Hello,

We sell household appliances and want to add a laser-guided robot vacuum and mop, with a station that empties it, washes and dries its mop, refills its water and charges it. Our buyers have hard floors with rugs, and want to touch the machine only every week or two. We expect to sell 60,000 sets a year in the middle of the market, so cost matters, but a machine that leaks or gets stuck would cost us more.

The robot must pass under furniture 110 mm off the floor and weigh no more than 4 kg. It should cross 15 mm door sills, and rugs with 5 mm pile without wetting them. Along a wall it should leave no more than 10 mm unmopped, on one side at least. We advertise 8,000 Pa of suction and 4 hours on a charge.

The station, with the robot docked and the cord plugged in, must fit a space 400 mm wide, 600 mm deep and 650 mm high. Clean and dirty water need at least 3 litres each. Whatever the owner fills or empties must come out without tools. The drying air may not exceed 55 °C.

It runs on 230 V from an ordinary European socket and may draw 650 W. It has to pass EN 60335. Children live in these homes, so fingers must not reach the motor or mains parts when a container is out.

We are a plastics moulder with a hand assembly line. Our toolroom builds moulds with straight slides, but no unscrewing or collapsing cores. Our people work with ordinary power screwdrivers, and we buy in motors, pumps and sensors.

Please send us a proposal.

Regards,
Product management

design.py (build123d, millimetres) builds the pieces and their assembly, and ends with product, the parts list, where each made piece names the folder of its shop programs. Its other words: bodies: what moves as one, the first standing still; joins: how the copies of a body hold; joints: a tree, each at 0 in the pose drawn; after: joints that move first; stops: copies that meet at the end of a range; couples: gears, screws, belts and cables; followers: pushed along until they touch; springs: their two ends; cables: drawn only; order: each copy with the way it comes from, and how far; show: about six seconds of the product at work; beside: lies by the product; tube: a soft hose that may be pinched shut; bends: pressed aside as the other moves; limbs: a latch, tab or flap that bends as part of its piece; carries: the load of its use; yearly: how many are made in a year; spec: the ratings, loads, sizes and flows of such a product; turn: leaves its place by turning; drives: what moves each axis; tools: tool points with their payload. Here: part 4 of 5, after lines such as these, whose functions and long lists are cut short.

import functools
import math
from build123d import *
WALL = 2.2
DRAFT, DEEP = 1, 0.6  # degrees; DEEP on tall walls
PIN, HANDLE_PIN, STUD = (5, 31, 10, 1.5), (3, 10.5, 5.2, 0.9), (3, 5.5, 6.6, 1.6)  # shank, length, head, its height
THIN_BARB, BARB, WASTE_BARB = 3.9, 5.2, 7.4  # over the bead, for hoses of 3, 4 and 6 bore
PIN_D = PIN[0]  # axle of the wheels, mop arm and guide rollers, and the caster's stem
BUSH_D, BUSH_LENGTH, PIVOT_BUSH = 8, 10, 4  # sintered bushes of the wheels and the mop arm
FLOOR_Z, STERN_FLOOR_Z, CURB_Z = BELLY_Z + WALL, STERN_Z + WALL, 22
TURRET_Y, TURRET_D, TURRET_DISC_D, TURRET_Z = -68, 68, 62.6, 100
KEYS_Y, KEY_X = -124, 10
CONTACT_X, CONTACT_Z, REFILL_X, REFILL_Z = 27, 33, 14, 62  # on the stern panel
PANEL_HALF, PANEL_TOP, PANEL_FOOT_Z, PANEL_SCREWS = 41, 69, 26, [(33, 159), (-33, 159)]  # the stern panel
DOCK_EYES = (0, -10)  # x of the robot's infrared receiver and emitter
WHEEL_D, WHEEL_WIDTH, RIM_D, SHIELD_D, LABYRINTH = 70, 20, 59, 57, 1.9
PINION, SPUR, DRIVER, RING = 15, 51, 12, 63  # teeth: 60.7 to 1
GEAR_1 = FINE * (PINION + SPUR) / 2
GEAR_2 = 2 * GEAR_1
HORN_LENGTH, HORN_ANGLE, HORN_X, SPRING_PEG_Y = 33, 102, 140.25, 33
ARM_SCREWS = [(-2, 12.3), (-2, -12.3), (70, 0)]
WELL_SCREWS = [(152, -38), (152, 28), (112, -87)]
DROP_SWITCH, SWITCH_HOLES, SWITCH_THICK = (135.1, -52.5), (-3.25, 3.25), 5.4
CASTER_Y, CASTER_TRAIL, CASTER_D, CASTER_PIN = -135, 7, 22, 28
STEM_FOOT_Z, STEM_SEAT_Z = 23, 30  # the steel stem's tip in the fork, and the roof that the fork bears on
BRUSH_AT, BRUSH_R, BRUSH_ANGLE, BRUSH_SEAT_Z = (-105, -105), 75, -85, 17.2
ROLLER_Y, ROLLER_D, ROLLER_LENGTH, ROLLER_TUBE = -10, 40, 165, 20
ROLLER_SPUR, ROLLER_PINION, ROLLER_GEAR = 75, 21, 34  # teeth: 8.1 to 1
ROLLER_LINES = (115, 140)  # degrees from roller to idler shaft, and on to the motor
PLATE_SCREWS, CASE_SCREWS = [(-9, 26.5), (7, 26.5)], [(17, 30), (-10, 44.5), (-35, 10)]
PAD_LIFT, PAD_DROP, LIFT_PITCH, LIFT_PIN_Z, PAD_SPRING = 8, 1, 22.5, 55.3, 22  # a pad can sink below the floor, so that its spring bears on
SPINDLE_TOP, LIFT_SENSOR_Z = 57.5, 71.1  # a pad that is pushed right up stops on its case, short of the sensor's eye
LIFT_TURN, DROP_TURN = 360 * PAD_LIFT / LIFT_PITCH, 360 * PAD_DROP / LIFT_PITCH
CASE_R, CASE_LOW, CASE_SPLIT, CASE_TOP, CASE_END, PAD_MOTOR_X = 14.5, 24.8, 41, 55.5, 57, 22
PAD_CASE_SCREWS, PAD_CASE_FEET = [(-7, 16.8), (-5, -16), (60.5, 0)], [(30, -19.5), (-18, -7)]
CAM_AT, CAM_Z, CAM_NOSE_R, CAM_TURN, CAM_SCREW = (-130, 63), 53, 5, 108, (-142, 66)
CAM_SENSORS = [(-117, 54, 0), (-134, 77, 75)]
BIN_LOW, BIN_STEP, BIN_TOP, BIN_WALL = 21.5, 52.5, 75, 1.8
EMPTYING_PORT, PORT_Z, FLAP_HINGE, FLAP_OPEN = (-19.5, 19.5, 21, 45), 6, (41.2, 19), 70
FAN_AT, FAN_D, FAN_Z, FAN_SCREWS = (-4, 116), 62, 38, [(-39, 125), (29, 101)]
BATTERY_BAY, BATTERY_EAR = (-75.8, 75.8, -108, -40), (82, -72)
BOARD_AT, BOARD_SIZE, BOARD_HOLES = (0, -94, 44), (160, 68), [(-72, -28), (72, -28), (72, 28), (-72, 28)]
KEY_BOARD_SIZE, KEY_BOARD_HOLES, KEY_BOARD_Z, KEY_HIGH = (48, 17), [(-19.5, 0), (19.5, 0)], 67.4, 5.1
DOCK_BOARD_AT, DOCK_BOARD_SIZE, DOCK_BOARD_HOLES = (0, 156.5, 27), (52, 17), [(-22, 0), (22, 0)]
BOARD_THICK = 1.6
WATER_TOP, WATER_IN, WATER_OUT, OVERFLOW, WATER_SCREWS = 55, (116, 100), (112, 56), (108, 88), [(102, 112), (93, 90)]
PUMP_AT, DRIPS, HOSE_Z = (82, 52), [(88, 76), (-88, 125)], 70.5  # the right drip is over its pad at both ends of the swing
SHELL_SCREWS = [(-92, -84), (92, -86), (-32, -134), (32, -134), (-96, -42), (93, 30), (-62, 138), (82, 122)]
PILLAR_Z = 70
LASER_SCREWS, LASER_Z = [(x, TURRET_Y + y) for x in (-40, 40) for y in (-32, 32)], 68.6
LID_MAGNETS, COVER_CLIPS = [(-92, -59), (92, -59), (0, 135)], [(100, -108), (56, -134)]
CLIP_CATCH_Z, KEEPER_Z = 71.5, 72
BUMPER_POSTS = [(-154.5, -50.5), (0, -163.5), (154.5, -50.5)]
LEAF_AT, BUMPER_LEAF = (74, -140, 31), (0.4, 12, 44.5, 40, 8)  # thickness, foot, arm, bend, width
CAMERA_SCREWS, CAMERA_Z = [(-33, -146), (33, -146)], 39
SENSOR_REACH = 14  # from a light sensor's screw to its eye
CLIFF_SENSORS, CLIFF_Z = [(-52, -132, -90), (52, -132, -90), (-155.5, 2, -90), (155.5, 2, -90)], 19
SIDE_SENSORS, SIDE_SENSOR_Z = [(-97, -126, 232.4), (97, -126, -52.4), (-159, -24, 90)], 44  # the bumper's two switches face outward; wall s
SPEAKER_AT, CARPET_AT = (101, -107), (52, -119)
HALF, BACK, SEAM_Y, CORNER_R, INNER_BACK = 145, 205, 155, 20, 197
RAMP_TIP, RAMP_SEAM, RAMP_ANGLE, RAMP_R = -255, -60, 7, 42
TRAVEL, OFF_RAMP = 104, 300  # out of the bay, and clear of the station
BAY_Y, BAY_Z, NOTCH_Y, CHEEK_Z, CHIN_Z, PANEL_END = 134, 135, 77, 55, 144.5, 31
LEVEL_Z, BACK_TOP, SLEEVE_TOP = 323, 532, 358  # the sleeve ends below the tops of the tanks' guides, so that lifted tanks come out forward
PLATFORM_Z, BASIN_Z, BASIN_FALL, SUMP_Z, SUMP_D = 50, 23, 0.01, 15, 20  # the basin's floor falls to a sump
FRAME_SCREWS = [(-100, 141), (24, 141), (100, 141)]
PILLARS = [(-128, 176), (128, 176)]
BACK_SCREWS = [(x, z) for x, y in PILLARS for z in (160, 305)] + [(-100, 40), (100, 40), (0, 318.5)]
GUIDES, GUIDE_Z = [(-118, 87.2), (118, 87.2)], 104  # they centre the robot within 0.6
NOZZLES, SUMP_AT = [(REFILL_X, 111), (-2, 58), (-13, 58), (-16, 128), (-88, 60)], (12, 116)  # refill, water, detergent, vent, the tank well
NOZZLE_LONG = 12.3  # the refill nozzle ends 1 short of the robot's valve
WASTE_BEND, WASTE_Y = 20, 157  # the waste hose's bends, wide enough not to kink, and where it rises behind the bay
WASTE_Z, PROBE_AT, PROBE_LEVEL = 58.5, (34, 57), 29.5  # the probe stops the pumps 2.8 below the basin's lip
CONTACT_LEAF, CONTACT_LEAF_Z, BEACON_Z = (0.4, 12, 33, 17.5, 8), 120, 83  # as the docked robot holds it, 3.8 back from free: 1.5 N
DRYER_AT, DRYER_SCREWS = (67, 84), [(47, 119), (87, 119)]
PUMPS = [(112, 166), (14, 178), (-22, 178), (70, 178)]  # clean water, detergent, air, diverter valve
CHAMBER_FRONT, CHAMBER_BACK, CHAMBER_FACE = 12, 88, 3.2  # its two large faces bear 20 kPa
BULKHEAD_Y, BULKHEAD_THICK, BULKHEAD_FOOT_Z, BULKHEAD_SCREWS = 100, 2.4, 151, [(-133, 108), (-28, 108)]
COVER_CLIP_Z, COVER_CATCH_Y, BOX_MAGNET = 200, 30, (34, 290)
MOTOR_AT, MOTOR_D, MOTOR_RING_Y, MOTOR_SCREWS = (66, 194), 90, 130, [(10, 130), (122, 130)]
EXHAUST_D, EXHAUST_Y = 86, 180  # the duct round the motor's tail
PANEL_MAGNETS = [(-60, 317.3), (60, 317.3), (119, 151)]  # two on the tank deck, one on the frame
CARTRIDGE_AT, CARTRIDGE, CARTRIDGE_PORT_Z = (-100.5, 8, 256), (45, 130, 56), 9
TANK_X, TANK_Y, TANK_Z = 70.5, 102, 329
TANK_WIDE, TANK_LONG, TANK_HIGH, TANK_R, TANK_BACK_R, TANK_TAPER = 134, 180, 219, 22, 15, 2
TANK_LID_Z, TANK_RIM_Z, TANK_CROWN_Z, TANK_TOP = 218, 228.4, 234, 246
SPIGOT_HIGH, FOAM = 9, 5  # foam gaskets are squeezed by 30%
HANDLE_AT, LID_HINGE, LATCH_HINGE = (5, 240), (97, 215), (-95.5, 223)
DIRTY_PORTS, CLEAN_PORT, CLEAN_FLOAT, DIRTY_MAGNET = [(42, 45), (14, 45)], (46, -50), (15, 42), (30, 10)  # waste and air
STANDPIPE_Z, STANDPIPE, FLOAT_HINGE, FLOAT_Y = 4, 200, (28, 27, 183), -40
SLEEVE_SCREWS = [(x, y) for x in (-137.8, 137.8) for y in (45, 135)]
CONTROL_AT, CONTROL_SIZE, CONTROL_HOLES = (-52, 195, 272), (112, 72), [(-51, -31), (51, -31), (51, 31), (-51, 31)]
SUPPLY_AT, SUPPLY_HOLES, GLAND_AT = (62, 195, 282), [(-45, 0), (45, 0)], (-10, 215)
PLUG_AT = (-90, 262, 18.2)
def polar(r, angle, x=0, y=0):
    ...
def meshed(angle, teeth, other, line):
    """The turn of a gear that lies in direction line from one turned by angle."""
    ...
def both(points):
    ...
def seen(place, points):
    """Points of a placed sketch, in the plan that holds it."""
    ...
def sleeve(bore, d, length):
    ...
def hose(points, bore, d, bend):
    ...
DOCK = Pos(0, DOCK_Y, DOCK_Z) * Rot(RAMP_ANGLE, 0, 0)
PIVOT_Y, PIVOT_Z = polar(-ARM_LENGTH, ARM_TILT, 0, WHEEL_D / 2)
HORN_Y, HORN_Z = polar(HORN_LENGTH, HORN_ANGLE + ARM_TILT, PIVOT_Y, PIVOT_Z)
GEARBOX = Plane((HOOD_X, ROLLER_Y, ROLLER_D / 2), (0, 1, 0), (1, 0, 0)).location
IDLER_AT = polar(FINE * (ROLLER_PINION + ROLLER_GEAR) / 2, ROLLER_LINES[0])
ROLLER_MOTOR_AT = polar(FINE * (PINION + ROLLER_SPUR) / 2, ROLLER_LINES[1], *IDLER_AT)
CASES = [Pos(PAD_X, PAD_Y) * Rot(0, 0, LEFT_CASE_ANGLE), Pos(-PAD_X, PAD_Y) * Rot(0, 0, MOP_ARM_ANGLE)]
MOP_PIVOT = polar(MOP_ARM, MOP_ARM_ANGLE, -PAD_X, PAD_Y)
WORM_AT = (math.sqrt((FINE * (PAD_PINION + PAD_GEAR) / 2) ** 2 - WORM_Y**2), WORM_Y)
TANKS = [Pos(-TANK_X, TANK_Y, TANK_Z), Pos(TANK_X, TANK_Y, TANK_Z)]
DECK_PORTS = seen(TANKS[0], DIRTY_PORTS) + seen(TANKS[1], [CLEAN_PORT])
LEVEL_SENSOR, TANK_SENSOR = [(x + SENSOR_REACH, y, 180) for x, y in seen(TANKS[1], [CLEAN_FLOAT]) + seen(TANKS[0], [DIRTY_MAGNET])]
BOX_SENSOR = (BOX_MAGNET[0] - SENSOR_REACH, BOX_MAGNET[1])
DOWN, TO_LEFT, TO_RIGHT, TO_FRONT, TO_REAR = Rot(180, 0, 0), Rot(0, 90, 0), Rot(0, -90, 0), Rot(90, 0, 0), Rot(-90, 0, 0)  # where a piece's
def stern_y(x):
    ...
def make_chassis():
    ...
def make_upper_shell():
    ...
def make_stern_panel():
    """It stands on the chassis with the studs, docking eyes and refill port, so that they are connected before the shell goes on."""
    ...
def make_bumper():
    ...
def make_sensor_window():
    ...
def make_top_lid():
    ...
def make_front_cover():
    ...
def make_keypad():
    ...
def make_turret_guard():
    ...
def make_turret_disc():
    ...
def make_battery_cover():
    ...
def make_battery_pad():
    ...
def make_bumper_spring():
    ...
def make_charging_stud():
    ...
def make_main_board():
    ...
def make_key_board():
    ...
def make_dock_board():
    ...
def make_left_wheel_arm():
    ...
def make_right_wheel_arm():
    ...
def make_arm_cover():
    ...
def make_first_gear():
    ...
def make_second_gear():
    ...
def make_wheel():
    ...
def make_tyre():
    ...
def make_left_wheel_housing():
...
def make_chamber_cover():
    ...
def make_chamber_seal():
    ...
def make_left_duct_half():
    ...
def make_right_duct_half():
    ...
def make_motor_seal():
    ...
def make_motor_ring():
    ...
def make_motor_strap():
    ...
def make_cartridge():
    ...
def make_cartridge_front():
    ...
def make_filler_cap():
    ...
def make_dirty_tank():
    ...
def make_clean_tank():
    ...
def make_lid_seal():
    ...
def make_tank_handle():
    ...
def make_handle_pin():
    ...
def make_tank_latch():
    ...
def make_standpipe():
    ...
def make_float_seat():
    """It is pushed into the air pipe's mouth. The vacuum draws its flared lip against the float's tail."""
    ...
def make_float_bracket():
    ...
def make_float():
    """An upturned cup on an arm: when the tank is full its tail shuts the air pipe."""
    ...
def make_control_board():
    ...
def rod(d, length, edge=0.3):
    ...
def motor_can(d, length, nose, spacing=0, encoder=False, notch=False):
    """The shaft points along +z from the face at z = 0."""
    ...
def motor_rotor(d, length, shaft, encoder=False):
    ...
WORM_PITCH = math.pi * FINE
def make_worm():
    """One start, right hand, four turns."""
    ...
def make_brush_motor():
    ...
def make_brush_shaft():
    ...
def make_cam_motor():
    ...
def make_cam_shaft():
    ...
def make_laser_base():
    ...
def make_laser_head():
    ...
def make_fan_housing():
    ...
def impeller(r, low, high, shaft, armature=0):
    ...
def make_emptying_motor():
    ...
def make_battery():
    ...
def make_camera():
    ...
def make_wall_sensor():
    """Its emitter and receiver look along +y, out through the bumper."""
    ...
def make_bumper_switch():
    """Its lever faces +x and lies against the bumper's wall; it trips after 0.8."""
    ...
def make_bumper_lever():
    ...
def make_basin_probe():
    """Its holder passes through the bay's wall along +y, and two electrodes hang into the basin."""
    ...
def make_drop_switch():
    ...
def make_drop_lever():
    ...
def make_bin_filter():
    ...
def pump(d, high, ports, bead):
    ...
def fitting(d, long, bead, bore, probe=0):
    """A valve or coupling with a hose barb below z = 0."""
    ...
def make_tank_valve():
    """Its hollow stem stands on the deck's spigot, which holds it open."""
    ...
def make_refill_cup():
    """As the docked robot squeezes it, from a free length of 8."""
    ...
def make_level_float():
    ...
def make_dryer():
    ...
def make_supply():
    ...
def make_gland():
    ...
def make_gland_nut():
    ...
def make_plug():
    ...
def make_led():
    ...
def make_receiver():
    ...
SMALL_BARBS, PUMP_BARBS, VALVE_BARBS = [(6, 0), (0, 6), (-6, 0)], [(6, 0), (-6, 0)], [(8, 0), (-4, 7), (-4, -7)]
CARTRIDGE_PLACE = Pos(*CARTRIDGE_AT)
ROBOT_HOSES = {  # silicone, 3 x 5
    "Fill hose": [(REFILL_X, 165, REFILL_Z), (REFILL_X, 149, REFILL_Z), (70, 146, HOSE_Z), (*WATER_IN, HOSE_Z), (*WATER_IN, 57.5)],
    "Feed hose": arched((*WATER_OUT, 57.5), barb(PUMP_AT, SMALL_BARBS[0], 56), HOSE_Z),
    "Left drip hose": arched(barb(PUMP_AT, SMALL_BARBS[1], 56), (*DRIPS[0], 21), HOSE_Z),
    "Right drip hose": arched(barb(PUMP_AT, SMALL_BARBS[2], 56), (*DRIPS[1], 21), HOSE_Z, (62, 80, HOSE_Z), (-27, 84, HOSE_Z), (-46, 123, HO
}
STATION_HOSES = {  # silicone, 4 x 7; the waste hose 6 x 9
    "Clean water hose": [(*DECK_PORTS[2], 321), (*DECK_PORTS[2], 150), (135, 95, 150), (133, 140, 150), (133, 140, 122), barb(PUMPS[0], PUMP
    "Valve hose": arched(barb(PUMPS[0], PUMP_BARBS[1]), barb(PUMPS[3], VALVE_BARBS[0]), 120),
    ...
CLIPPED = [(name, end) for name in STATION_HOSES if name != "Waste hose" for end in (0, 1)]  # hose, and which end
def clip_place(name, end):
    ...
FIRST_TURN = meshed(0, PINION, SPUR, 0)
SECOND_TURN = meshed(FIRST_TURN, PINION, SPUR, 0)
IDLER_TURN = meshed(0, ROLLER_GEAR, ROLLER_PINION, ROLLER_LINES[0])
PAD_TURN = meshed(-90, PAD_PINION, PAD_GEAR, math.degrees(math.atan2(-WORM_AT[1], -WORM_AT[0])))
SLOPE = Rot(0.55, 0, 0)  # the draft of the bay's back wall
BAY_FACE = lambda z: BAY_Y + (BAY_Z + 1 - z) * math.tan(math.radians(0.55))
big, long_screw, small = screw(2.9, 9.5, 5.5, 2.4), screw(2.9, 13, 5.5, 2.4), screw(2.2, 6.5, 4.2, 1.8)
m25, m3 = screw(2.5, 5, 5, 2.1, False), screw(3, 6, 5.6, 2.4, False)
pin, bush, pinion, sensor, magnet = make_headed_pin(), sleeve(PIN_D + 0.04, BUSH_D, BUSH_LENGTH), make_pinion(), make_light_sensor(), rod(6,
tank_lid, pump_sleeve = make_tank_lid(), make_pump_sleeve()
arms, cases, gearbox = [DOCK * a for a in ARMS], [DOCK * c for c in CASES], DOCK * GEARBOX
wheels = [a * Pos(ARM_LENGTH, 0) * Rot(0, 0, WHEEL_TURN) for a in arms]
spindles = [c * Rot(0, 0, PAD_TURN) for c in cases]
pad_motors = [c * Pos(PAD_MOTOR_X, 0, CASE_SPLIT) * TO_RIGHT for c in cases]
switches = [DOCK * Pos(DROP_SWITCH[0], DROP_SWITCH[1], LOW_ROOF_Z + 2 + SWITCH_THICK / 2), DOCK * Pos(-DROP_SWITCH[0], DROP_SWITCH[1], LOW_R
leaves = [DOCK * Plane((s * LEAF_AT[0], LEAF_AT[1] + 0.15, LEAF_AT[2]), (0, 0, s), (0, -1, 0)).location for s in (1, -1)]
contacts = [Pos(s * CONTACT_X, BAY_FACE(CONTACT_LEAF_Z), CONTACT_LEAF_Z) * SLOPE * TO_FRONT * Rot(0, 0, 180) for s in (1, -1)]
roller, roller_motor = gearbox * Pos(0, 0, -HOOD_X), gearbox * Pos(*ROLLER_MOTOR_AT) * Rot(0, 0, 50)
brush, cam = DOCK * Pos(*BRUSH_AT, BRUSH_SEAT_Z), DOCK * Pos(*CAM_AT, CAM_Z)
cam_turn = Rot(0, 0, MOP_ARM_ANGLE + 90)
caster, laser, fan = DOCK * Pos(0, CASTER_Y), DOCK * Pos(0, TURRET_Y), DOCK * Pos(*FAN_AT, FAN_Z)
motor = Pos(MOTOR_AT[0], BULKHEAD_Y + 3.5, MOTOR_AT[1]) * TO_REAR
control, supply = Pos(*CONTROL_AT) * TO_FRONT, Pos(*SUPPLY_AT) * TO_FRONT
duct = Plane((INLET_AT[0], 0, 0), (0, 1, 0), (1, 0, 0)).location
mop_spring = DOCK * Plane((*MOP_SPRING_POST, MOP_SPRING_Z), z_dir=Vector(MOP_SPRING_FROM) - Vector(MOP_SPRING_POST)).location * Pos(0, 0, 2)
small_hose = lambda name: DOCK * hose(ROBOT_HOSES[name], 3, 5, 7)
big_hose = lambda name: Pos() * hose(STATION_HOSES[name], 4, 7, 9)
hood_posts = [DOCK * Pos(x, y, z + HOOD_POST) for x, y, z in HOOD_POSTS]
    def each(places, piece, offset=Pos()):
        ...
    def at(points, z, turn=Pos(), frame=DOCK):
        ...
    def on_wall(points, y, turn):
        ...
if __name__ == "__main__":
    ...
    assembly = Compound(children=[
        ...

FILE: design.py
        DOCK * make_port_lip(),  # Port lip-1
        Pos() * make_ramp(),  # Ramp-1
        DOCK * make_wash_tray(),  # Wash tray-1
        Pos(*SUMP_AT, SUMP_Z) * make_strainer(),  # Strainer-1
        Pos() * make_frame(),  # Frame-1
        *each(at(FRAME_SCREWS, PLATFORM_Z - 2.5, DOWN, Pos()), big),  # Frame screw
        Pos(0, 2.7, BAY_Z + 2.6) * TO_FRONT * make_light_bar(),  # Light bar-1
        *each(at(GUIDES, GUIDE_Z, frame=Pos()), make_guide_roller()),  # Guide roller
        *each(at(GUIDES, GUIDE_Z - 0.2, DOWN, Pos()), pin),  # Headed pin
        *each([Pos(x, BAY_FACE(z), z) * TO_FRONT for x, z in NOZZLES], make_nozzle(), Pos(0, 0, 0.04)),  # Nozzle
        Pos(REFILL_X, BAY_FACE(NOZZLES[0][1]) - NOZZLE_LONG + 5.26, NOZZLES[0][1]) * TO_FRONT * make_refill_cup(),  # Refill cup-1
        *each(contacts, make_contact_leaf()),  # Contact leaf
        *each(contacts, small, Pos(0, 0, CONTACT_LEAF[0])),  # Contact screw
        Pos(0, BAY_Y + 3.95, BEACON_Z) * TO_FRONT * make_led(),  # Beacon-1
        Pos(DOCK_EYES[1], BAY_Y + 3.95, BEACON_Z) * TO_FRONT * make_receiver(),  # Receiver-1
        Pos(PROBE_AT[0], BAY_FACE(PROBE_AT[1]) - 0.05, PROBE_AT[1]) * make_basin_probe(),  # Basin probe-1
        Pos(0, BAY_FACE(0)) * SLOPE * make_dryer_duct(),  # Dryer duct-1
        Pos() * make_dryer(),  # Dryer-1
        *each(on_wall(DRYER_SCREWS, BAY_Y + 12.5, TO_REAR), big),  # Dryer screw
        *each(at(PUMPS, PLATFORM_Z + 0.5, frame=Pos()), pump_sleeve),  # Pump sleeve
        Pos(*PUMPS[0], PLATFORM_Z) * pump(27, 49, PUMP_BARBS, BARB),  # Clean water pump-1
        Pos(*PUMPS[1], PLATFORM_Z) * pump(27, 49, PUMP_BARBS, BARB),  # Dosing pump-1
        Pos(*PUMPS[2], PLATFORM_Z) * pump(27, 49, PUMP_BARBS, BARB),  # Air pump-1
        Pos(*PUMPS[3], PLATFORM_Z) * pump(27, 49, VALVE_BARBS, BARB),  # Diverter valve-1
        duct * make_left_duct_half(),  # Left duct half-1
        duct * make_right_duct_half(),  # Right duct half-1
        Pos() * make_dust_chamber(),  # Dust chamber-1
        Pos() * make_bulkhead(),  # Bulkhead-1
        *each(at(BULKHEAD_SCREWS, BULKHEAD_FOOT_Z + 2.3, frame=Pos()), big),  # Bulkhead screw
        *each(on_wall(AIR_PORTS, BULKHEAD_Y - BULKHEAD_THICK, TO_FRONT), make_dust_seal()),  # Dust seal
        Pos(MOTOR_AT[0], CHAMBER_BACK - CHAMBER_FACE - 3, MOTOR_AT[1]) * TO_FRONT * rod(64, 6, 1),  # Motor filter-1
        Pos() * make_dust_bag(),  # Dust bag-1
        Pos(BOX_MAGNET[0], CHAMBER_BACK + 6, BOX_MAGNET[1]) * TO_REAR * magnet,  # Box magnet-1
        *each(on_wall([BOX_SENSOR], BULKHEAD_Y + 5.5, TO_REAR), sensor),  # Box sensor
        *each(on_wall([BOX_SENSOR], BULKHEAD_Y + 5.5 + BOARD_THICK, TO_REAR), small),  # Box sensor screw
        Pos() * make_chamber_cover(),  # Chamber cover-1
        Pos(0, CHAMBER_FRONT + FOAM) * TO_FRONT * make_chamber_seal(),  # Chamber seal-1
        motor * Pos(0, 0, -FOAM) * make_motor_seal(),  # Motor seal-1
        motor * make_emptying_motor(),  # Emptying motor-1
        motor * impeller(40, 4, 16, 85.9, 38),  # Emptying rotor-1
        Pos(MOTOR_AT[0], MOTOR_RING_Y - 9, MOTOR_AT[1]) * TO_REAR * make_motor_ring(),  # Motor ring-1
        Pos(MOTOR_AT[0], MOTOR_RING_Y, MOTOR_AT[1]) * make_motor_strap(),  # Motor strap-1
        *each(at(MOTOR_SCREWS, MOTOR_AT[1] + 2.3, frame=Pos()), big),  # Strap screw
        CARTRIDGE_PLACE * Pos(0, CARTRIDGE[1] + 5, CARTRIDGE_PORT_Z) * TO_FRONT * fitting(8, 5, BARB, 1.8, 5),  # Cartridge coupling-1
        CARTRIDGE_PLACE * make_cartridge(),  # Cartridge-1
        CARTRIDGE_PLACE * make_cartridge_front(),  # Cartridge front-1
        CARTRIDGE_PLACE * Pos(0, 35, CARTRIDGE[2] - 0.5) * make_filler_cap(),  # Filler cap-1
        CARTRIDGE_PLACE * Pos(0, CARTRIDGE[1], CARTRIDGE_PORT_Z) * TO_FRONT * sleeve(2.9, 7.2, 4),  # Cartridge valve-1
        Pos() * make_tank_deck(),  # Tank deck-1
        *each(at(PILLARS, LEVEL_Z - 3, frame=Pos()), big),  # Deck screw
        *each(at([LEVEL_SENSOR], LEVEL_Z - 5.5, DOWN, Pos()), sensor),  # Level sensor
        *each(at([TANK_SENSOR], LEVEL_Z - 5.5, DOWN, Pos()), sensor),  # Tank sensor
        *each(at([LEVEL_SENSOR, TANK_SENSOR], LEVEL_Z - 5.5 - BOARD_THICK, DOWN, Pos()), small),  # Level sensor screw
        *each(at(DECK_PORTS, TANK_Z + 0.5, frame=Pos()), make_port_seal()),  # Port seal
        Pos() * make_tank_sleeve(),  # Tank sleeve-1
        *each(at(SLEEVE_SCREWS, LEVEL_Z + WALL + 2.4, frame=Pos()), big),  # Sleeve screw
        big_hose("Clean water hose"),  # Clean water hose-1
        big_hose("Valve hose"),  # Valve hose-1
        big_hose("Refill hose"),  # Refill hose-1
        big_hose("Wash hose"),  # Wash hose-1
        big_hose("Detergent hose"),  # Detergent hose-1
        big_hose("Dosing hose"),  # Dosing hose-1
        Pos() * hose(STATION_HOSES["Waste hose"], 6, 9, WASTE_BEND),  # Waste hose-1
        big_hose("Air hose"),  # Air hose-1
        big_hose("Vent hose"),  # Vent hose-1
        big_hose("Drain hose"),  # Drain hose-1
        *each([clip_place(*end) for end in CLIPPED], sleeve(6.8, 8, 3.5)),  # Hose clip
        clip_place("Waste hose", 0) * sleeve(8.8, 10, 3.5),  # Waste hose clip-1
        Pos() * make_rear_cover(),  # Rear cover-1
        *each(on_wall(BACK_SCREWS, INNER_BACK + 2, TO_REAR), big),  # Rear screw
        control * make_control_board(),  # Control board-1
        *each(at(CONTROL_HOLES, BOARD_THICK, frame=control), small),  # Control board screw
        supply * make_supply(),  # Supply-1
        *each(at(SUPPLY_HOLES, 2, frame=supply), small),  # Supply screw
        Pos(MOTOR_AT[0], BACK - 2.4, MOTOR_AT[1]) * TO_FRONT * make_exhaust_filter(),  # Exhaust filter-1
        Pos(MOTOR_AT[0], EXHAUST_Y + 1, MOTOR_AT[1]) * TO_REAR * make_exhaust_seal(),  # Exhaust seal-1
        Pos(GLAND_AT[0], BACK, GLAND_AT[1]) * TO_REAR * make_gland(),  # Gland-1
        Pos(GLAND_AT[0], BACK - 2.4, GLAND_AT[1]) * TO_FRONT * make_gland_nut(),  # Gland nut-1
        Pos(*PLUG_AT) * Rot(0, 0, 90) * TO_REAR * make_plug(),  # Plug-1
        Pos() * make_front_panel(),  # Front panel-1
        *each(on_wall(PANEL_MAGNETS, 3.5, TO_REAR) + on_wall(PANEL_MAGNETS, 5.6, TO_REAR), magnet),  # Panel magnet
        # tanks
        TANKS[0] * make_dirty_tank(),  # Dirty tank-1
        TANKS[1] * make_clean_tank(),  # Clean tank-1
        TANKS[0] * tank_lid,  # Dirty tank lid-1
        TANKS[1] * tank_lid,  # Clean tank lid-1
        *each(TANKS, make_lid_seal(), Pos(0, 0, TANK_CROWN_Z - 2 - FOAM)),  # Lid seal
        *each(TANKS, rod(2.5, 52), Pos(-26, *LID_HINGE) * TO_LEFT),  # Lid pin
        *each(TANKS, make_tank_latch()),  # Tank latch
        *each(TANKS, rod(2, 44), Pos(-22, *LATCH_HINGE) * TO_LEFT),  # Latch pin
        *each(TANKS, make_tank_handle()),  # Tank handle
        *each([t * Pos(s * (TANK_WIDE / 2 + 0.3), *HANDLE_AT) * Rot(0, s * 90, 0) for t in TANKS for s in (1, -1)], make_handle_pin()),  # Handle pin
        *each(at(DIRTY_PORTS, STANDPIPE_Z, frame=TANKS[0]), make_standpipe()),  # Standpipe
        TANKS[0] * Pos(*DIRTY_PORTS[1], STANDPIPE_Z + STANDPIPE) * make_float_seat(),  # Float seat-1
        TANKS[0] * make_float_bracket(),  # Float bracket-1
        TANKS[0] * make_float(),  # Float-1
        TANKS[0] * Pos(FLOAT_HINGE[0] - 5, *FLOAT_HINGE[1:]) * TO_LEFT * rod(2, 10),  # Float pin-1
        TANKS[0] * Pos(*DIRTY_MAGNET) * magnet,  # Tank magnet-1
        TANKS[1] * Pos(*CLEAN_PORT, STANDPIPE_Z) * make_tank_valve(),  # Tank valve-1
        TANKS[1] * Pos(*CLEAN_FLOAT, 2.2) * make_level_float(),  # Level float-1
        # robot: chassis, wheels and caster
        DOCK * make_chassis(),  # Chassis-1
        arms[0] * make_left_wheel_arm(),  # Left wheel arm-1
        arms[1] * make_right_wheel_arm(),  # Right wheel arm-1
        *each(arms, motor_can(32, 20, 6.2, 17, True)),  # Wheel motor
        *each(arms, motor_rotor(32, 20, 12, True)),  # Wheel rotor
        *each([p for a in arms for p in at(both([(8.5, 0)]), 2, frame=a)], m25),  # Motor screw
        *each(arms, pinion, Pos(0, 0, 7.2)),  # Pinion
        *each(arms, make_first_gear(), Pos(GEAR_1, 0) * Rot(0, 0, FIRST_TURN)),  # First gear
        *each(arms, make_second_gear(), Pos(GEAR_2, 0) * Rot(0, 0, SECOND_TURN)),  # Second gear
        *each(arms, rod(3, 14), Pos(GEAR_1, 0, 0.3)),  # First gear pin
        *each(arms, rod(3, 22), Pos(GEAR_2, 0, -7.7)),  # Second gear pin
        *each(arms, make_arm_cover()),  # Arm cover
        *each([p for a in arms for p in at(ARM_SCREWS, 10.9, frame=a)], small),  # Arm screw
        *each(wheels, make_wheel()),  # Wheel
        *each(wheels, make_tyre()),  # Tyre
        *each(wheels, bush, Pos(0, 0, -19)),  # Bush
        *each(wheels, pin, Pos(0, 0, -19.2) * DOWN),  # Headed pin
        DOCK * make_left_wheel_housing(),  # Left wheel housing-1
        DOCK * make_right_wheel_housing(),  # Right wheel housing-1
        *each(at(both(WELL_SCREWS), CURB_Z + WALL), big),  # Housing screw
        *each(at(both([(HORN_X, HORN_Y + 5.3)]), HORN_Z, TO_REAR), make_wheel_spring()),  # Wheel spring
        *each(switches, make_drop_switch()),  # Drop switch
        *each(switches, make_drop_lever()),  # Drop lever
        caster * make_caster_fork(),  # Caster fork-1
        caster * Pos(0, -CASTER_TRAIL, CASTER_D / 2) * TO_LEFT * make_caster_wheel(),  # Caster wheel-1
        caster * Pos(-CASTER_PIN / 2, -CASTER_TRAIL, CASTER_D / 2) * TO_LEFT * rod(3, CASTER_PIN),  # Caster pin-1
        # robot: brushes
        brush * make_brush_motor(),  # Brush motor-1
        brush * Rot(0, 0, BRUSH_ANGLE) * make_brush_shaft(),  # Brush shaft-1
        *each(at(both([(8.5, 0)]), -WALL, DOWN, brush), m3),  # Brush motor screw
        DOCK * Pos(*BRUSH_AT) * Rot(0, 0, BRUSH_ANGLE) * make_side_brush(),  # Side brush-1
        DOCK * make_roller_hood(),  # Roller hood-1
        *each(hood_posts, sleeve(3.2, 9, 0.8)),  # Hood washer
        *each(hood_posts, big, Pos(0, 0, 0.8)),  # Hood screw
        DOCK * make_roller_guard(),  # Roller guard-1
        DOCK * Pos(0, ROLLER_Y + 17) * make_scraper(),  # Scraper-1
        DOCK * make_throat_seal(),  # Throat seal-1
        roller * Pos(0, 0, 2 - ROLLER_LENGTH / 2) * make_roller_tube(),  # Roller tube-1
        roller * make_roller_sleeve(),  # Roller sleeve-1
        roller * Pos(0, 0, ROLLER_LENGTH / 2) * DOWN * make_drive_plug(),  # Drive plug-1
        roller * Pos(0, 0, -ROLLER_LENGTH / 2) * make_idle_plug(),  # Idle plug-1
        roller * Pos(0, 0, -88.5) * rod(3, 16),  # Roller pin-1
        roller * Pos(0, 0, -88.8) * make_end_cap(),  # End cap-1
        gearbox * make_roller_gear_plate(),  # Roller gear plate-1
        *each(at(PLATE_SCREWS, 2, frame=gearbox), small),  # Plate screw
        gearbox * Pos(0, 0, 1) * sleeve(11, 16, 5),  # Roller bearing outer-1
        gearbox * Pos(0, 0, 1) * sleeve(8, 10.6, 5),  # Roller bearing inner-1
        gearbox * make_roller_gear(),  # Roller gear-1
        gearbox * make_drive_dog(),  # Drive dog-1
        gearbox * Pos(*IDLER_AT) * Rot(0, 0, IDLER_TURN) * make_roller_idler(),  # Roller idler-1
        gearbox * Pos(*IDLER_AT, 1.1) * rod(3, 16),  # Idler pin-1
        roller_motor * motor_can(27.7, 38, 10, 17),  # Roller motor-1
        roller_motor * motor_rotor(27.7, 38, 16),  # Roller rotor-1
        *each(at(both([(8.5, 0)]), 2, frame=roller_motor), m25),  # Motor screw
        gearbox * Pos(*ROLLER_MOTOR_AT, 11.4) * Rot(0, 0, meshed(IDLER_TURN, ROLLER_SPUR, PINION, ROLLER_LINES[1])) * pinion,  # Pinion
        gearbox * make_roller_gear_case(),  # Roller gear case-1
        *each(at(CASE_SCREWS, 0, DOWN, gearbox), small),  # Gear case screw
        # robot: mop
        cases[0] * make_pad_case(),  # Pad case-1
        cases[1] * make_mop_arm(),  # Mop arm-1
        *each(at(PAD_CASE_FEET, CASE_SPLIT, frame=cases[0]), big),  # Pad case screw
        *each(cases, make_drag_seal(), Pos(0, 0, 22.5)),  # Drag seal
        *each([c * Pos(0, 0, z) for c in cases for z in (27, 49.3)], sleeve(18.1, 21, 4)),  # Pad bearing outer
        *each([c * Pos(0, 0, z) for c in cases for z in (27, 49.3)], sleeve(15, 18, 4)),  # Pad bearing inner
        spindles[0] * make_left_pad_gear(),  # Left pad gear-1
        spindles[1] * make_right_pad_gear(),  # Right pad gear-1
        *each(spindles, make_pad_spindle()),  # Pad spindle
        *each(spindles, make_pad_spring(), Pos(0, 0, 28)),  # Pad spring
        *each(spindles, rod(2, 14), Pos(-7, 0, LIFT_PIN_Z) * TO_LEFT),  # Lift pin
        *each(spindles, rod(4, 3, 0.2), Pos(0, 0, 18.15)),  # Pad magnet
        *each(spindles, make_pad_carrier()),  # Pad carrier
        *each(spindles, big, Pos(0, 0, 23.6) * DOWN),  # Spindle screw
        *each(spindles, make_mop_pad()),  # Mop pad

        *each(cases, make_worm_wheel(), Pos(*WORM_AT) * Rot(0, 0, -90)),  # Worm wheel
        *each(cases, rod(2, 20), Pos(*WORM_AT, 27.1)),  # Worm wheel pin
        *each(pad_motors, motor_can(24.4, 31, 6.2, notch=True)),  # Pad motor
        *each(pad_motors, motor_rotor(24.4, 31, 13.4)),  # Pad rotor
        *each(cases, make_worm(), Plane((WORM_AT[0] + 2 * WORM_PITCH, 0, CASE_SPLIT), (0, -1, 0), (-1, 0, 0)).location),  # Worm
        *each(cases, make_pad_cover()),  # Pad cover
        *each([p for c in cases for p in at(PAD_CASE_SCREWS, CASE_SPLIT + 2, frame=c)], small),  # Pad cover screw
        *each(cases, sensor, Pos(SENSOR_REACH, 0, LIFT_SENSOR_Z) * Rot(0, 0, 180)),  # Lift sensor
        *each(cases, small, Pos(SENSOR_REACH, 0, LIFT_SENSOR_Z + BOARD_THICK)),  # Lift sensor screw
        *each([DOCK * Pos(*MOP_PIVOT, z) for z in (21, CASE_SPLIT - PIVOT_BUSH)], sleeve(PIN_D + 0.04, BUSH_D, PIVOT_BUSH)),  # Pivot bush
        DOCK * Pos(*MOP_PIVOT, CASE_SPLIT + 0.2) * pin,  # Headed pin
        caster * Pos(0, 0, STEM_FOOT_Z + PIN[1]) * pin,  # Headed pin
        mop_spring * make_mop_spring(),  # Mop spring-1
        cam * make_cam_motor(),  # Cam motor-1
        cam * cam_turn * make_cam_shaft(),  # Cam shaft-1
        DOCK * Pos(*CAM_AT) * make_cam_motor_cap(),  # Cam motor cap-1
        DOCK * Pos(*CAM_SCREW, CAM_Z + 2) * small,  # Cam cap screw-1
        DOCK * Pos(*CAM_AT) * cam_turn * make_arm_cam(),  # Arm cam-1
        # robot: air and water
        DOCK * make_fan_duct(),  # Fan duct-1
        DOCK * Pos(0, BIN_BACK + 1.55) * TO_FRONT * make_filter_gasket(),  # Filter gasket-1
        fan * Pos(0, 0, -3) * make_fan_ring(),  # Fan ring-1
        fan * make_fan_housing(),  # Fan housing-1
        fan * impeller(24, 4, 14, 27.9),  # Fan impeller-1
        *each(at(FAN_SCREWS, FAN_Z + 3), long_screw),  # Fan screw
        DOCK * make_bin(),  # Bin-1
        DOCK * make_bin_lid(),  # Bin lid-1
        DOCK * Pos(0, BIN_BACK - 12.35, BIN_LOW + BIN_WALL + 0.1) * Rot(-DEEP, 0, 0) * make_bin_filter(),  # Bin filter-1
        DOCK * make_emptying_flap(),  # Emptying flap-1
        DOCK * Pos(0, 0, BIN_LOW - 0.9) * make_flap_seal(),  # Flap seal-1
        DOCK * Pos(-18, *FLAP_HINGE) * TO_LEFT * rod(2, 36),  # Flap pin-1
        DOCK * make_flap_spring(),  # Flap spring-1
        DOCK * make_water_tank(),  # Water tank-1
        DOCK * make_water_tank_lid(),  # Water tank lid-1
        *each(at(WATER_SCREWS, WATER_TOP), big),  # Water tank screw
        DOCK * Pos(*PUMP_AT, STERN_FLOOR_Z + 0.5) * make_small_pump_sleeve(),  # Small pump sleeve-1
        DOCK * Pos(*PUMP_AT, STERN_FLOOR_Z) * pump(22, 35, SMALL_BARBS, THIN_BARB),  # Mop pump-1
        DOCK * Pos(REFILL_X, 166, REFILL_Z) * TO_REAR * fitting(8, 7.8, THIN_BARB, 1.8),  # Refill valve-1
        small_hose("Fill hose"),  # Fill hose-1
        small_hose("Feed hose"),  # Feed hose-1
        small_hose("Left drip hose"),  # Left drip hose-1
        small_hose("Right drip hose"),  # Right drip hose-1
        # robot: electrics
        DOCK * Pos(0, sum(BATTERY_BAY[2:]) / 2, 13.5) * make_battery(),  # Battery-1
        DOCK * Pos(0, sum(BATTERY_BAY[2:]) / 2, 32.75) * make_battery_pad(),  # Battery pad-1
        DOCK * make_battery_cover(),  # Battery cover-1
        *each(at(both([BATTERY_EAR]), 12.5, DOWN), big),  # Battery screw
        DOCK * Pos(*BOARD_AT) * make_main_board(),  # Main board-1
        *each(at(BOARD_HOLES, BOARD_THICK, frame=DOCK * Pos(*BOARD_AT)), small),  # Main board screw
        DOCK * Pos(*DOCK_BOARD_AT) * make_dock_board(),  # Dock board-1
        *each(at(DOCK_BOARD_HOLES, BOARD_THICK, frame=DOCK * Pos(*DOCK_BOARD_AT)), small),  # Dock board screw
        DOCK * make_camera(),  # Camera-1
        *each(at(CAMERA_SCREWS, CAMERA_Z + 2), small),  # Camera screw
        *each(at(CLIFF_SENSORS, CLIFF_Z), sensor),  # Cliff sensor
        *each(at(SIDE_SENSORS[:2], SIDE_SENSOR_Z), make_bumper_switch()),  # Bumper sensor
        *each(at(SIDE_SENSORS[:2], SIDE_SENSOR_Z), make_bumper_lever()),  # Bumper lever
        *each(at(SIDE_SENSORS[2:], SIDE_SENSOR_Z), make_wall_sensor()),  # Wall sensor
        *each(at(CLIFF_SENSORS, CLIFF_Z + BOARD_THICK) + at(SIDE_SENSORS, SIDE_SENSOR_Z + BOARD_THICK), small),  # Sensor screw
        DOCK * Pos(*SPEAKER_AT, FLOOR_Z) * rod(23, 5, 0.5),  # Speaker-1
        DOCK * Pos(*CARPET_AT, FLOOR_Z) * rod(10, 7, 0.5),  # Carpet sensor-1
        # robot: covers
        *each(leaves, make_bumper_spring()),  # Bumper spring
        *each(leaves, small, Pos(0, 0, BUMPER_LEAF[0])),  # Leaf screw
        DOCK * make_upper_shell(),  # Upper shell-1
        *each(at(SHELL_SCREWS, PILLAR_Z + 2), big),  # Shell screw
        DOCK * make_stern_panel(),  # Stern panel-1
        *each(at(PANEL_SCREWS, PANEL_FOOT_Z + WALL - 0.1), small),  # Stern panel screw
        *each(at(both([(CONTACT_X, stern_y(CONTACT_X) - 1)]), CONTACT_Z, TO_REAR), make_charging_stud()),  # Charging stud
        *each(at([(x, stern_y(x) - 2.4) for x in DOCK_EYES], CONTACT_Z, TO_REAR), rod(8, 2.2, 0.2)),  # Dock window
        DOCK * Pos(0, KEYS_Y, KEY_BOARD_Z) * make_key_board(),  # Key board-1
        *each(at(KEY_BOARD_HOLES, KEY_BOARD_Z, DOWN, DOCK * Pos(0, KEYS_Y)), small),  # Key board screw
        *each(at(CAM_SENSORS, KEY_BOARD_Z), sensor),  # Arm sensor
        *each(at(CAM_SENSORS, KEY_BOARD_Z, DOWN), small),  # Arm sensor screw
        DOCK * make_bumper(),  # Bumper-1
        DOCK * make_sensor_window(),  # Sensor window-1
        *each(at(BUMPER_POSTS, KEEPER_Z), make_bumper_keeper()),  # Bumper keeper
        *each(at(BUMPER_POSTS, KEEPER_Z, DOWN), small),  # Bumper screw
        laser * make_laser_base(),  # Laser base-1
        laser * make_laser_head(),  # Laser head-1
        laser * make_turret_guard(),  # Turret guard-1
        laser * Pos(0, 0, TURRET_Z - 0.5) * make_turret_disc(),  # Turret disc-1
        *each(at(LASER_SCREWS, LASER_Z + 3.6), big),  # Laser screw
        DOCK * Pos(0, KEYS_Y) * make_keypad(),  # Keypad-1
        DOCK * make_front_cover(),  # Front cover-1
        DOCK * make_top_lid(),  # Top lid-1
        *each(at(LID_MAGNETS, 74.5) + at(LID_MAGNETS, 76.7), magnet),  # Lid magnet
    ])


# ======== Product
BLACK, GRAPHITE, TURQUOISE, NATURAL = "#1b1b1d plastic", "#3b3b3e plastic", "#08b4c4 plastic", "#e8e6df plastic"
UP, AHEAD = polar(1, 90 + RAMP_ANGLE), polar(-1, RAMP_ANGLE)
UP, UNDER, AHEAD, ASTERN = [0, *UP], [0, -UP[0], -UP[1]], [0, *AHEAD], [0, -AHEAD[0], -AHEAD[1]]
LEFT, RIGHT, ABOVE, BELOW, FRONT, REAR = [1, 0, 0], [-1, 0, 0], [0, 0, 1], [0, 0, -1], [0, -1, 0], [0, 1, 0]
COVER_CLIPS_OPEN = {"left cover clip": 5, "right cover clip": 5}
OVER_ROLLER_Z = 73.2  # the cables' lane above the roller's motor at the top of its float
ROLLER_TILT = 8  # degrees: its free end swings out of the hood, then it slides off its drive
WHEEL_TURNS = math.degrees(2 * TRAVEL / WHEEL_D)
PADS_UP = {"left pad lift": LIFT_TURN, "right pad lift": -LIFT_TURN}
SIDES = [(1, "left", LEFT, RIGHT), (2, "right", RIGHT, LEFT)]  # copy, name, outboard, inboard
MAIN_PLUGS = {  # sockets on the main board, in the robot's frame
    "left wheel": (75, -79), "left pad": (75, -94.5), "left sensors": (75, -110), "roller": (65, -76), "pump": (65, -85), "dock": (65, -97), "speaker": (65, -109),
    "right wheel": (-75, -79), "right pad": (-75, -94.5), "right sensors": (-75, -110), "battery": (-63, -71), "fan": (-57, -90), "cam": (-67, -99.5), "brush": (-67, -112),
    "laser": (-48, -123), "camera": (-16, -123), "keys": (14, -123)}
POWER_PITCH, CONTACTS_PITCH = 3.96, 2  # JST VH and PH
POWER_PLUG_HEIGHT = 16.5  # JST VH, mated
DOCK_PLUG, STUD_PLUG = (8, 152.5), (12, 160.5)  # on the dock board
CONTROL_PLUGS = {  # sockets on the control board, in its own frame
    **{name: (9 * k - 42, -30) for k, name in enumerate(["clean pump", "dosing pump", "air pump", "valve", "dryer", "contacts", "beacon"])},
    "level": (-12, 30), "tank": (-25, 30), "box": (-38, 30), "receiver": (-39, 8), "basin": (-39, -2), "24 V": (3, 30), "cord": (49, -19), "motor": (49, -3), "supply": (49, 13)}


def spot(place, *point):
    return list((place * Pos(*point)).position)


def way(place, *direction):
    return list((place * Pos(*direction)).position - place.position)


def made(name, material, finish, folder=None, **more):
    return {name: {"folder": folder or name.lower().replace(" ", "_"), "material": material, "finish": finish, **more}}


def mouldings(material, finish, *names):
    return {k: v for name in names for k, v in made(name, material, finish).items()}


def bought(what, finish, grams, *names, **more):
    return {name: {"bought": what, "finish": finish, "grams": grams, **more} for name in names}


def standard(what, *names):
    return {name: {"bought": what} for name in names}


def knurled(d, length, *names):
    """Knurled where it is pressed in, and smooth where something turns on it."""
    return bought(f"A2 stainless knurled pin {d} x {length}", "stainless steel", round(0.0062 * d * d * length, 2), *names, material="stainless steel 304")


def tapped(d, pitch, spacing, depth):
    return [{"male": False, "d": d, "pitch": pitch, "from": [x, 0, 0], "to": [x, 0, -depth]} for x in (-spacing / 2, spacing / 2)]


def n(name, *numbers):
    """Copies of a piece: n("Nozzle", 1, 4) is Nozzle-1 to Nozzle-4."""
    return [f"{name}-{k}" for k in range(numbers[0], numbers[-1] + 1)]


def one(k, *names):
    return [f"{name}-{k}" for name in names]


def put(names, direction=None, travel=40):
    names = [names] if isinstance(names, str) else names
    names = [c if c[0] == "@" or c[-1].isdigit() else c + "-1" for c in names]
    return {"put": names, **({"from": direction, "travel": travel} if direction else {})}


def group(name, direction, travel, *steps):
    return [{"group": name, "steps": [s for step in steps for s in (step if isinstance(step, list) else [step])]}, put("@" + name, direction, travel)]


def hinge(name, on, place, point, axis, moves=None, **more):
    return {"name": name, "type": "hinge", "on": on, "moves": moves or name, "at": spot(place, *point), "axis": axis, **more}


def slide(name, on, place, point, axis, reach, moves=None, **more):
    return {"name": name, "type": "slide", "on": on, "moves": moves or name, "at": spot(place, *point), "axis": axis, "range": [0, reach], **more}


def cable(d, colour, body, frame, *points):
    """Through points (x, y, z) on body, or (x, y, z, another body)."""
    at = [Vector(spot(frame, *p[:3])) for p in points]
    heading = lambda k: ((at[min(k + 1, len(at) - 1)] - at[k]).normalized() if k < len(at) - 1 else Vector()) + ((at[k] - at[k - 1]).normalized() if k else Vector())
    return {"d": d, "finish": colour + " plastic", "through": [[p[3] if len(p) > 3 else body, list(at[k]), list(heading(k).normalized())] for k, p in enumerate(points)]}


def harness(plug, d, colour, *points, pin=0):
    """From a socket of the main board; pin is the lead's place along it."""
    x, y = MAIN_PLUGS[plug]
    return cable(d, colour, "robot", DOCK, (x, y + pin, BOARD_AT[2] + BOARD_THICK), (x, y + pin, 52), *points)


def battery_lead(contact, d, colour, x, y, rise):
    """Straight out of its plug, over in an arch, and down into the battery at x, y; contact counts from the plug's middle."""
    pin, z = contact * POWER_PITCH, BOARD_AT[2] + BOARD_THICK + POWER_PLUG_HEIGHT
    x0, y0 = MAIN_PLUGS["battery"][0], MAIN_PLUGS["battery"][1] + pin
    arch = [(x0 + (x - x0) * min(a / 90, 1), y0 + (y - y0) * (1 - u) / 2, z + rise * v) for a in range(0, 181, 45) for u, v in [polar(1, a)]]
    return harness("battery", d, colour, *arch, (x, y, 33), pin=pin)


def loom(plug, d, colour, *points, pin=0):
    """From a socket of the control board."""
    x, y, z = CONTROL_AT[0] + CONTROL_PLUGS[plug][0] + pin, CONTROL_AT[1], CONTROL_AT[2] + CONTROL_PLUGS[plug][1]
    return cable(d, colour, "station", Pos(), (x, y - BOARD_THICK, z), (x, y - 9, z), *points)


def twin(run):
    """A red and a black wire side by side along a cable's way, parted at each end to their own terminals."""
    side, sides, last = Vector(1, 1, 0), [], len(run["through"]) - 1
    for k, (_, _, heading) in enumerate(run["through"]):
        side = (side - Vector(heading) * side.dot(Vector(heading))).normalized()
        sides.append(side * run["d"] * (0.6 if k in (0, last) else 0.25))
    return [{"d": run["d"] / 2, "finish": colour + " plastic", "through": [[body, list(Vector(at) + offset * s), heading] for (body, at, heading), offset in zip(run["through"], sides)]}
            for s, colour in ((1, "red"), (-1, "black"))]


def drop(x, *points):
    """Down through the bay's ceiling behind the dust duct."""
    return (x, 177, 225), (x, 188, 165), (x, 188.5, 130), *points


def flank_lane(s, x, z):
    """Round the front of a wheel housing and back along its outside."""
    return (s * 88, -99, z + 2), (s * 125, -91, z + 1), (s * (x - 4), -79, z), (s * x, -55, z)


def over_roller(x):
    return (x, -52, OVER_ROLLER_Z), (x, -27, OVER_ROLLER_Z)


def on_case(k, *points):
    return [(*seen(CASES[k - 1], [p[:2]])[0], p[2], "mop arm" if k == 2 else "robot") for p in points]


def side_cables(k, side, s):
    pad_lane = {1: lambda x, z: [(x + 3, -84, z - 5), *over_roller(x + 1 if z < 70 else x - 1.7), (x + 2, 8, z - 2), (x, 30, z - 14), (66, 50, z - 23), (57, 75, z - 22), (44, 88, z - 16), (37, 103, z - 9)],
                2: lambda x, z: [(-x - 5, -84, z - 8), (-x - 8, -40, z - 8), (-x - 14, 8, z - 8)]}[k]
    return [
        harness(f"{side} wheel", 3, "black", (s * 81, -77, 59), (s * 90, -71, 54), (s * 96, -63, 42), (s * 106.5, PIVOT_Y, PIVOT_Z + 8, f"{side} suspension")),
        harness(f"{side} pad", 3, "black", *pad_lane(74, 69.5 if k == 1 else 67.5), *on_case(k, (43 if k == 1 else 62, 4, 65), (52.2, 4, 59), (52.2, 2, CASE_SPLIT + 12.2)), pin=2),
        harness(f"{side} pad", 1.5, "grey", *pad_lane(74, 72), *on_case(k, (30, 8 if k == 1 else 2, 70.5), (SENSOR_REACH + 3, 2, LIFT_SENSOR_Z + BOARD_THICK / 2)), pin=-2),
        *twin(harness(f"{side} sensors", 3, "black", *flank_lane(s, 150, 61.5)[:3], (s * 147, -50, 62), (s * 145, -30, 58), (s * 136, -30, 57.7), (s * 134.6, DROP_SWITCH[1] + 6.4, 57.7), pin=4)),
        harness(f"{side} sensors", 1.5, "grey", *flank_lane(s, 151, 57), (s * 152, -22, 42), (s * 154, -9, 28), (s * 155.5, -5, CLIFF_Z + BOARD_THICK), pin=2),
        *twin(harness(f"{side} sensors", 3, "black", (s * 81, -115, 58), (s * 89, -126, 55), (s * 93.8, -129.7, SIDE_SENSOR_Z + BOARD_THICK), pin=-2)),
        harness(f"{side} sensors", 1.5, "grey", (s * 71, -120, 59), (s * 60, -133, 52), (s * 53, -140, 34), (s * 52, -140, CLIFF_Z + BOARD_THICK), pin=-4)]


def wheel_module(k, side, out, inboard):
    return group(f"{side} wheel module", UP, 90,
                 put(f"{side.title()} wheel arm"), put(one(k, "Wheel motor", "Wheel rotor"), inboard), put(n("Motor screw", 2 * k - 1, 2 * k), out),
                 put(f"Pinion-{k}", out), put(f"Second gear-{k}", out), put(f"First gear-{k}", out),
                 group(f"{side} arm cover", out, 40, put(f"Arm cover-{k}"), put(one(k, "First gear pin", "Second gear pin"), inboard)),
                 put(n("Arm screw", 3 * k - 2, 3 * k), out),
                 group(f"{side} wheel", inboard, 40, put(f"Wheel-{k}"), put(f"Bush-{k}", inboard), put(f"Tyre-{k}", inboard)),
                 put(f"Headed pin-{k + 2}", inboard))


def pad_module(k, side, case):
    place = DOCK * CASES[k - 1]
    bearing = lambda j: one(2 * k - 2 + j, "Pad bearing outer", "Pad bearing inner")
    return group(f"{side} pad drive", UP, 90,
                 put(case), *([put("Pivot bush-1", UNDER), put("Pivot bush-2", UP)] if k == 2 else []), put(f"Drag seal-{k}", UP), put(bearing(1), UP), put(f"Worm wheel pin-{k}", UP),
                 group(f"{side} spindle", UP, 60, put(f"Pad spindle-{k}"), put(f"Spindle screw-{k}", UNDER), put(f"Pad spring-{k}", UP), put(f"{side.title()} pad gear", UP, 50),
                       put(f"Lift pin-{k}", way(place * Rot(0, 0, PAD_TURN), 1, 0, 0), 20)),
                 put(f"Worm wheel-{k}", UP),
                 group(f"{side} pad motor", UP, 40, put(one(k, "Pad motor", "Pad rotor")), put(f"Worm-{k}", way(place, -1, 0, 0), 20)),
                 put(bearing(2), UP), put(f"Pad cover-{k}", UP), put(n("Pad cover screw", 3 * k - 2, 3 * k), UP), put(f"Lift sensor-{k}", UP), put(f"Lift sensor screw-{k}", UP))


def tank_steps(k, name, *inside):
    return group(name, ABOVE, 240, put(name), *inside,
                 group(name + " lid", ABOVE, 40, put(name + " lid"), put(f"Lid seal-{k}", BELOW), put(f"Tank handle-{k}", ABOVE), put(f"Handle pin-{2 * k - 1}", LEFT), put(f"Handle pin-{2 * k}", RIGHT)),
                 put(f"Lid pin-{k}", LEFT, 60), put(f"Tank latch-{k}", FRONT), put(f"Latch pin-{k}", LEFT, 60))


threaded = lambda hoses: [{"put": [name + "-1"], "in_place": "threaded"} for name in hoses]
ROBOT_STEPS = [
    put("Chassis"), put(n("Cliff sensor", 1, 4) + ["Wall sensor", "Speaker", "Carpet sensor"], UP), *[put(one(k, "Bumper sensor", "Bumper lever"), UP) for k in (1, 2)], put(n("Sensor screw", 1, 7), UP),
    put(n("Bumper spring", 1, 2), UP), put(n("Leaf screw", 1, 2), AHEAD),
    *[step for k, side, out, inboard in SIDES for step in wheel_module(k, side, out, inboard)],
    *[step for k, side, out, inboard in SIDES for step in group(f"{side} wheel housing", UP, 70, put(f"{side.title()} wheel housing"), put(one(k, "Drop switch", "Drop lever"), UP))],
    put(n("Housing screw", 1, 6), UP, 60), put(n("Wheel spring", 1, 2), UP),
    group("caster", UNDER, 50, put("Caster fork"), put("Caster wheel", UNDER), put("Caster pin", LEFT)), put("Headed pin-6", UP),
    put(["Brush motor", "Brush shaft"], UP), put(n("Brush motor screw", 1, 2), UNDER),
    group("roller module", UP, 90, put("Roller hood"), put("Throat seal", UP),
          group("roller drive", LEFT, 50, put("Roller gear plate"), put(["Roller motor", "Roller rotor"], RIGHT, 20), put(n("Motor screw", 5, 6), LEFT)), put(n("Plate screw", 1, 2), LEFT),
          put(["Roller bearing outer", "Roller bearing inner"], LEFT), put("Roller gear", LEFT), put("Drive dog", RIGHT, 12), put("Idler pin", LEFT), put("Roller idler", LEFT), put("Pinion-3", LEFT),
          put("Roller gear case", LEFT), put(n("Gear case screw", 1, 3), RIGHT, 12)),
    put(n("Hood washer", 1, 3), UP, 60), put(n("Hood screw", 1, 3), UP, 60),
    {"group": "roller", "steps": [put("Roller tube"), put("Roller sleeve", LEFT, 170), put("Drive plug", LEFT), put("Idle plug", RIGHT), put("Roller pin", RIGHT), put("End cap", RIGHT)]},
    {"put": ["@roller"], "turn": {"at": spot(DOCK * GEARBOX, 0, 0, -5.6), "axis": AHEAD, "angle": ROLLER_TILT}, "path": [way(DOCK * Rot(0, -ROLLER_TILT, 0), -6, 0, z) for z in (0, -50)]},
    group("roller guard", UNDER, 40, put("Roller guard"), put("Scraper", UNDER)),
    pad_module(1, "left", "Pad case"), put(n("Pad case screw", 1, 2), UP), pad_module(2, "right", "Mop arm"), put("Headed pin-5", UP), put("Mop spring", UP),
    put(["Cam motor", "Cam shaft"], UP), put("Cam motor cap", UP), put("Cam cap screw", UP), put("Arm cam", UP),
    put("Dock board", UP), put(n("Dock board screw", 1, 2), UP),
    group("stern panel", UP, 60, put("Stern panel"), put(n("Charging stud", 1, 2) + n("Dock window", 1, 2) + ["Refill valve"], ASTERN)), put(n("Stern panel screw", 1, 2), UP),
    group("fan duct", UP, 60, put("Fan duct"), put("Filter gasket", AHEAD), put("Fan ring", UP)), put(["Fan housing", "Fan impeller"], UP), put(n("Fan screw", 1, 2), UP),
    group("water tank", UP, 60, put("Water tank"), put("Water tank lid", UP)), put(n("Water tank screw", 1, 2), UP), put("Small pump sleeve", UP), put("Mop pump", UP),
    *threaded(ROBOT_HOSES),
    put("Main board", UP), put(n("Main board screw", 1, 4), UP), put("Camera", UP), put(n("Camera screw", 1, 2), UP),
    group("upper shell", UP, 80, put("Upper shell"), put(n("Lid magnet", 1, 3), UP),
          put(["Key board", *n("Arm sensor", 1, 2)], UNDER), put(n("Key board screw", 1, 2) + n("Arm sensor screw", 1, 2), UNDER),
          group("bumper", UP, 80, put("Bumper"), put("Sensor window", AHEAD)), put(n("Bumper keeper", 1, 3), UNDER), put(n("Bumper screw", 1, 3), UNDER)),
    put(n("Shell screw", 1, 8), UP),
    put(["Laser base", "Laser head"], UP), put("Turret guard", UP), put(n("Laser screw", 1, 4), UP), put("Turret disc", UP), put("Keypad", UP), put("Front cover", UP),
    put("Battery pad", UNDER), put("Battery", UNDER), put("Battery cover", UNDER), put(n("Battery screw", 1, 2), UNDER),
    group("bin", UP, 70, put("Bin"), put("Flap spring", UNDER), group("flap", UNDER, 20, put("Emptying flap"), put("Flap seal", UP)), put("Flap pin", LEFT), put("Bin filter", UP, 60), put("Bin lid", UP)),
    group("top lid", UP, 30, put("Top lid"), put(n("Lid magnet", 4, 6), UNDER)), put("Side brush", UNDER),
    *[step for k in (1, 2) for step in group(f"pad {k}", UNDER, 30, put(f"Pad carrier-{k}"), put(f"Pad magnet-{k}", UP), put(f"Mop pad-{k}", UNDER))]]
STATION_STEPS = [
    put("Base"), put("Channel cover", BELOW), put(n("Pump sleeve", 1, 4), ABOVE), put(["Clean water pump", "Dosing pump", "Air pump", "Diverter valve"], ABOVE), put("Strainer", ABOVE), put("Port lip", UP),
    group("frame", ABOVE, 130, put("Frame"), put(n("Guide roller", 1, 2), BELOW), put(n("Headed pin", 1, 2), BELOW), put(n("Nozzle", 1, 5) + n("Contact leaf", 1, 2) + ["Light bar", "Basin probe", "Dryer duct"], FRONT),
          put(n("Contact screw", 1, 2) + ["Refill cup"], FRONT), put(["Beacon", "Receiver", "Dryer"], REAR), put(n("Dryer screw", 1, 2), REAR), put("Panel magnet-6", FRONT)),
    put(n("Frame screw", 1, 3), BELOW, 60),
    group("dust duct", ABOVE, 170, put("Left duct half"), put("Right duct half", LEFT)),
    group("motor", ABOVE, 130, put(["Emptying motor", "Emptying rotor"]), put("Motor ring", FRONT), put("Motor seal", FRONT)), put("Motor strap", ABOVE, 60), put(n("Strap screw", 1, 2), ABOVE),
    {"group": "bulkhead", "steps": [put("Bulkhead"), put(n("Dust seal", 1, 2), FRONT), put(["Cartridge coupling", "Box sensor"], REAR), put("Box sensor screw", REAR)]}, {"put": ["@bulkhead"], "path": [[0, -12, 0], [0, 0, 190]]}, put(n("Bulkhead screw", 1, 2), ABOVE),
    group("tank deck", ABOVE, 40, put("Tank deck"), put(["Level sensor", "Tank sensor"], BELOW), put(n("Level sensor screw", 1, 2), BELOW), put(n("Panel magnet", 4, 5), FRONT)),
    put(n("Deck screw", 1, 2), ABOVE), put(n("Port seal", 1, 3), ABOVE), put("Tank sleeve", ABOVE), put(n("Sleeve screw", 1, 4), ABOVE),
    *threaded(STATION_HOSES), {"put": [*n("Hose clip", 1, len(CLIPPED)), "Waste hose clip-1"], "in_place": "opened"}, put("Exhaust seal", REAR),
    group("rear cover", REAR, 60, put("Rear cover"), put(["Control board", "Supply", "Exhaust filter"], FRONT), put(n("Control board screw", 1, 4) + n("Supply screw", 1, 2), FRONT), put("Gland", REAR), put("Gland nut", FRONT)),
    put(n("Rear screw", 1, 7), REAR), put("Plug", ABOVE),
    group("cartridge", FRONT, 140, put("Cartridge"), put("Cartridge valve", REAR), put("Cartridge front", FRONT), put("Filler cap", ABOVE)),
    group("dust chamber", FRONT, 110, put("Dust chamber"), put("Box magnet", REAR), put("Motor filter", FRONT, 100), put("Dust bag", FRONT, 100)),
    group("chamber cover", FRONT, 30, put("Chamber cover"), put("Chamber seal", REAR)),
    group("front panel", FRONT, 50, put("Front panel"), put(n("Panel magnet", 1, 3), REAR)),
    tank_steps(1, "Dirty tank", put("Tank magnet", BELOW),
               group("float", ABOVE, 230, put("Float bracket"), put(n("Standpipe", 1, 2), BELOW), put("Float seat", ABOVE), put("Float", ABOVE, 60), put("Float pin", LEFT))),
    tank_steps(2, "Clean tank", put(["Tank valve", "Level float"], ABOVE, 220)),
    {"put": ["Wash tray-1"], "path": [way(DOCK, 0, y, z) for y, z in ((0, 5.5), (-5, 0), (0, 12), (-200, 0))]}, put("Ramp", FRONT)]

product = {
    "name": "Robot vacuum and mop with emptying and washing station",
    "yearly": 60000,
    "pieces": {
        **mouldings("ABS", BLACK, "Base", "Channel cover", "Ramp", "Tank deck", "Motor strap", "Tank handle", "Chassis", "Left wheel arm", "Right wheel arm", "Arm cover",
                    "Roller hood", "Drive plug", "Idle plug", "Roller gear plate", "Roller gear case", "Pad case", "Pad cover", "Cam motor cap", "Fan duct", "Battery cover", "Upper shell", "Stern panel", "Emptying flap", "Dryer duct"),
        **made("Left wheel housing", "ABS", BLACK, set=True), **made("Right wheel housing", "ABS", BLACK, set=True),
        **mouldings("ABS V0", BLACK, "Frame", "Rear cover"),
        **mouldings("ABS", GRAPHITE, "Bumper", "Top lid", "Front cover", "Turret guard", "Roller guard", "Float bracket", "Nozzle"),
        **mouldings("ABS", NATURAL, "Left duct half", "Right duct half", "Pad carrier"),
        **mouldings("ABS", "#c8cacc plastic", "Light bar"),
        **made("Dirty tank lid", "ABS", "#262628 plastic", "tank_lid"), **made("Clean tank lid", "ABS", TURQUOISE, "tank_lid"),
        **made("Dirty tank", "ABS", "#6a5646 plastic"), **made("Clean tank", "ABS", "#0a8fa8 plastic"),

        **made("Tank sleeve", "PC", "#2a2c2e clear"), **made("Front panel", "PC", "#a4a4a4 clear"), **made("Sensor window", "PC", "#0c0c0c plastic"),
        **mouldings("PC", "#b8b8b8 clear", "Dust chamber", "Chamber cover", "Bin", "Bin lid"), **made("Bulkhead", "PC V0", "#d8d8d8 clear"),
        **mouldings("copolyester", "#8a2a7a plastic", "Cartridge", "Cartridge front"),
        **mouldings("PP", GRAPHITE, "Wash tray", "Strainer", "Float"), **mouldings("PP", NATURAL, "Water tank", "Water tank lid"),
        **mouldings("acetal (POM)", NATURAL, "First gear", "Roller idler", "Worm wheel", "Pad spindle", "Arm cam", "End cap", "Bumper keeper"),
        **mouldings("acetal (POM)", GRAPHITE, "Wheel", "Caster wheel", "Tank latch", "Guide roller"),
        **mouldings("PA6", NATURAL, "Pinion", "Second gear", "Roller gear", "Drive dog", "Left pad gear", "Right pad gear"), **mouldings("PA6", BLACK, "Caster fork"), **mouldings("PA6-GF30", BLACK, "Mop arm"),
        **mouldings("rubber NR", "#2a2a2a rubber", "Tyre"), **mouldings("TPU", "#9a9a98 rubber", "Side brush"),
        **mouldings("silicone", "#08a0b0 rubber", "Roller sleeve", "Filler cap"), **mouldings("silicone", "#38383b rubber", "Keypad"),
        **mouldings("silicone", "#77797b rubber", "Port seal", "Throat seal", "Float seat"),
        **mouldings("rubber EPDM", "black rubber", "Pump sleeve", "Small pump sleeve", "Motor ring", "Dust seal", "Scraper", "Flap seal"),
        **mouldings("foam", "dark grey foam", "Filter gasket", "Battery pad", "Exhaust filter", "Port lip", "Fan ring"),  # soft polyurethane
        **mouldings("foam", "black foam", "Lid seal", "Chamber seal", "Motor seal", "Exhaust seal"),  # closed-cell EPDM
        **made("Mop pad", "fabric", "#d8d8d4 fabric"),
        **made("Roller tube", "aluminium 6063-T6", "aluminium"), **made("Standpipe", "PVC", "clear"), **made("Turret disc", "aluminium 5052-H32", "aluminium"),
        **made("Headed pin", "stainless steel 304", "stainless steel"), **made("Handle pin", "stainless steel 304", "stainless steel"), **made("Charging stud", "brass C260", "nickel"),
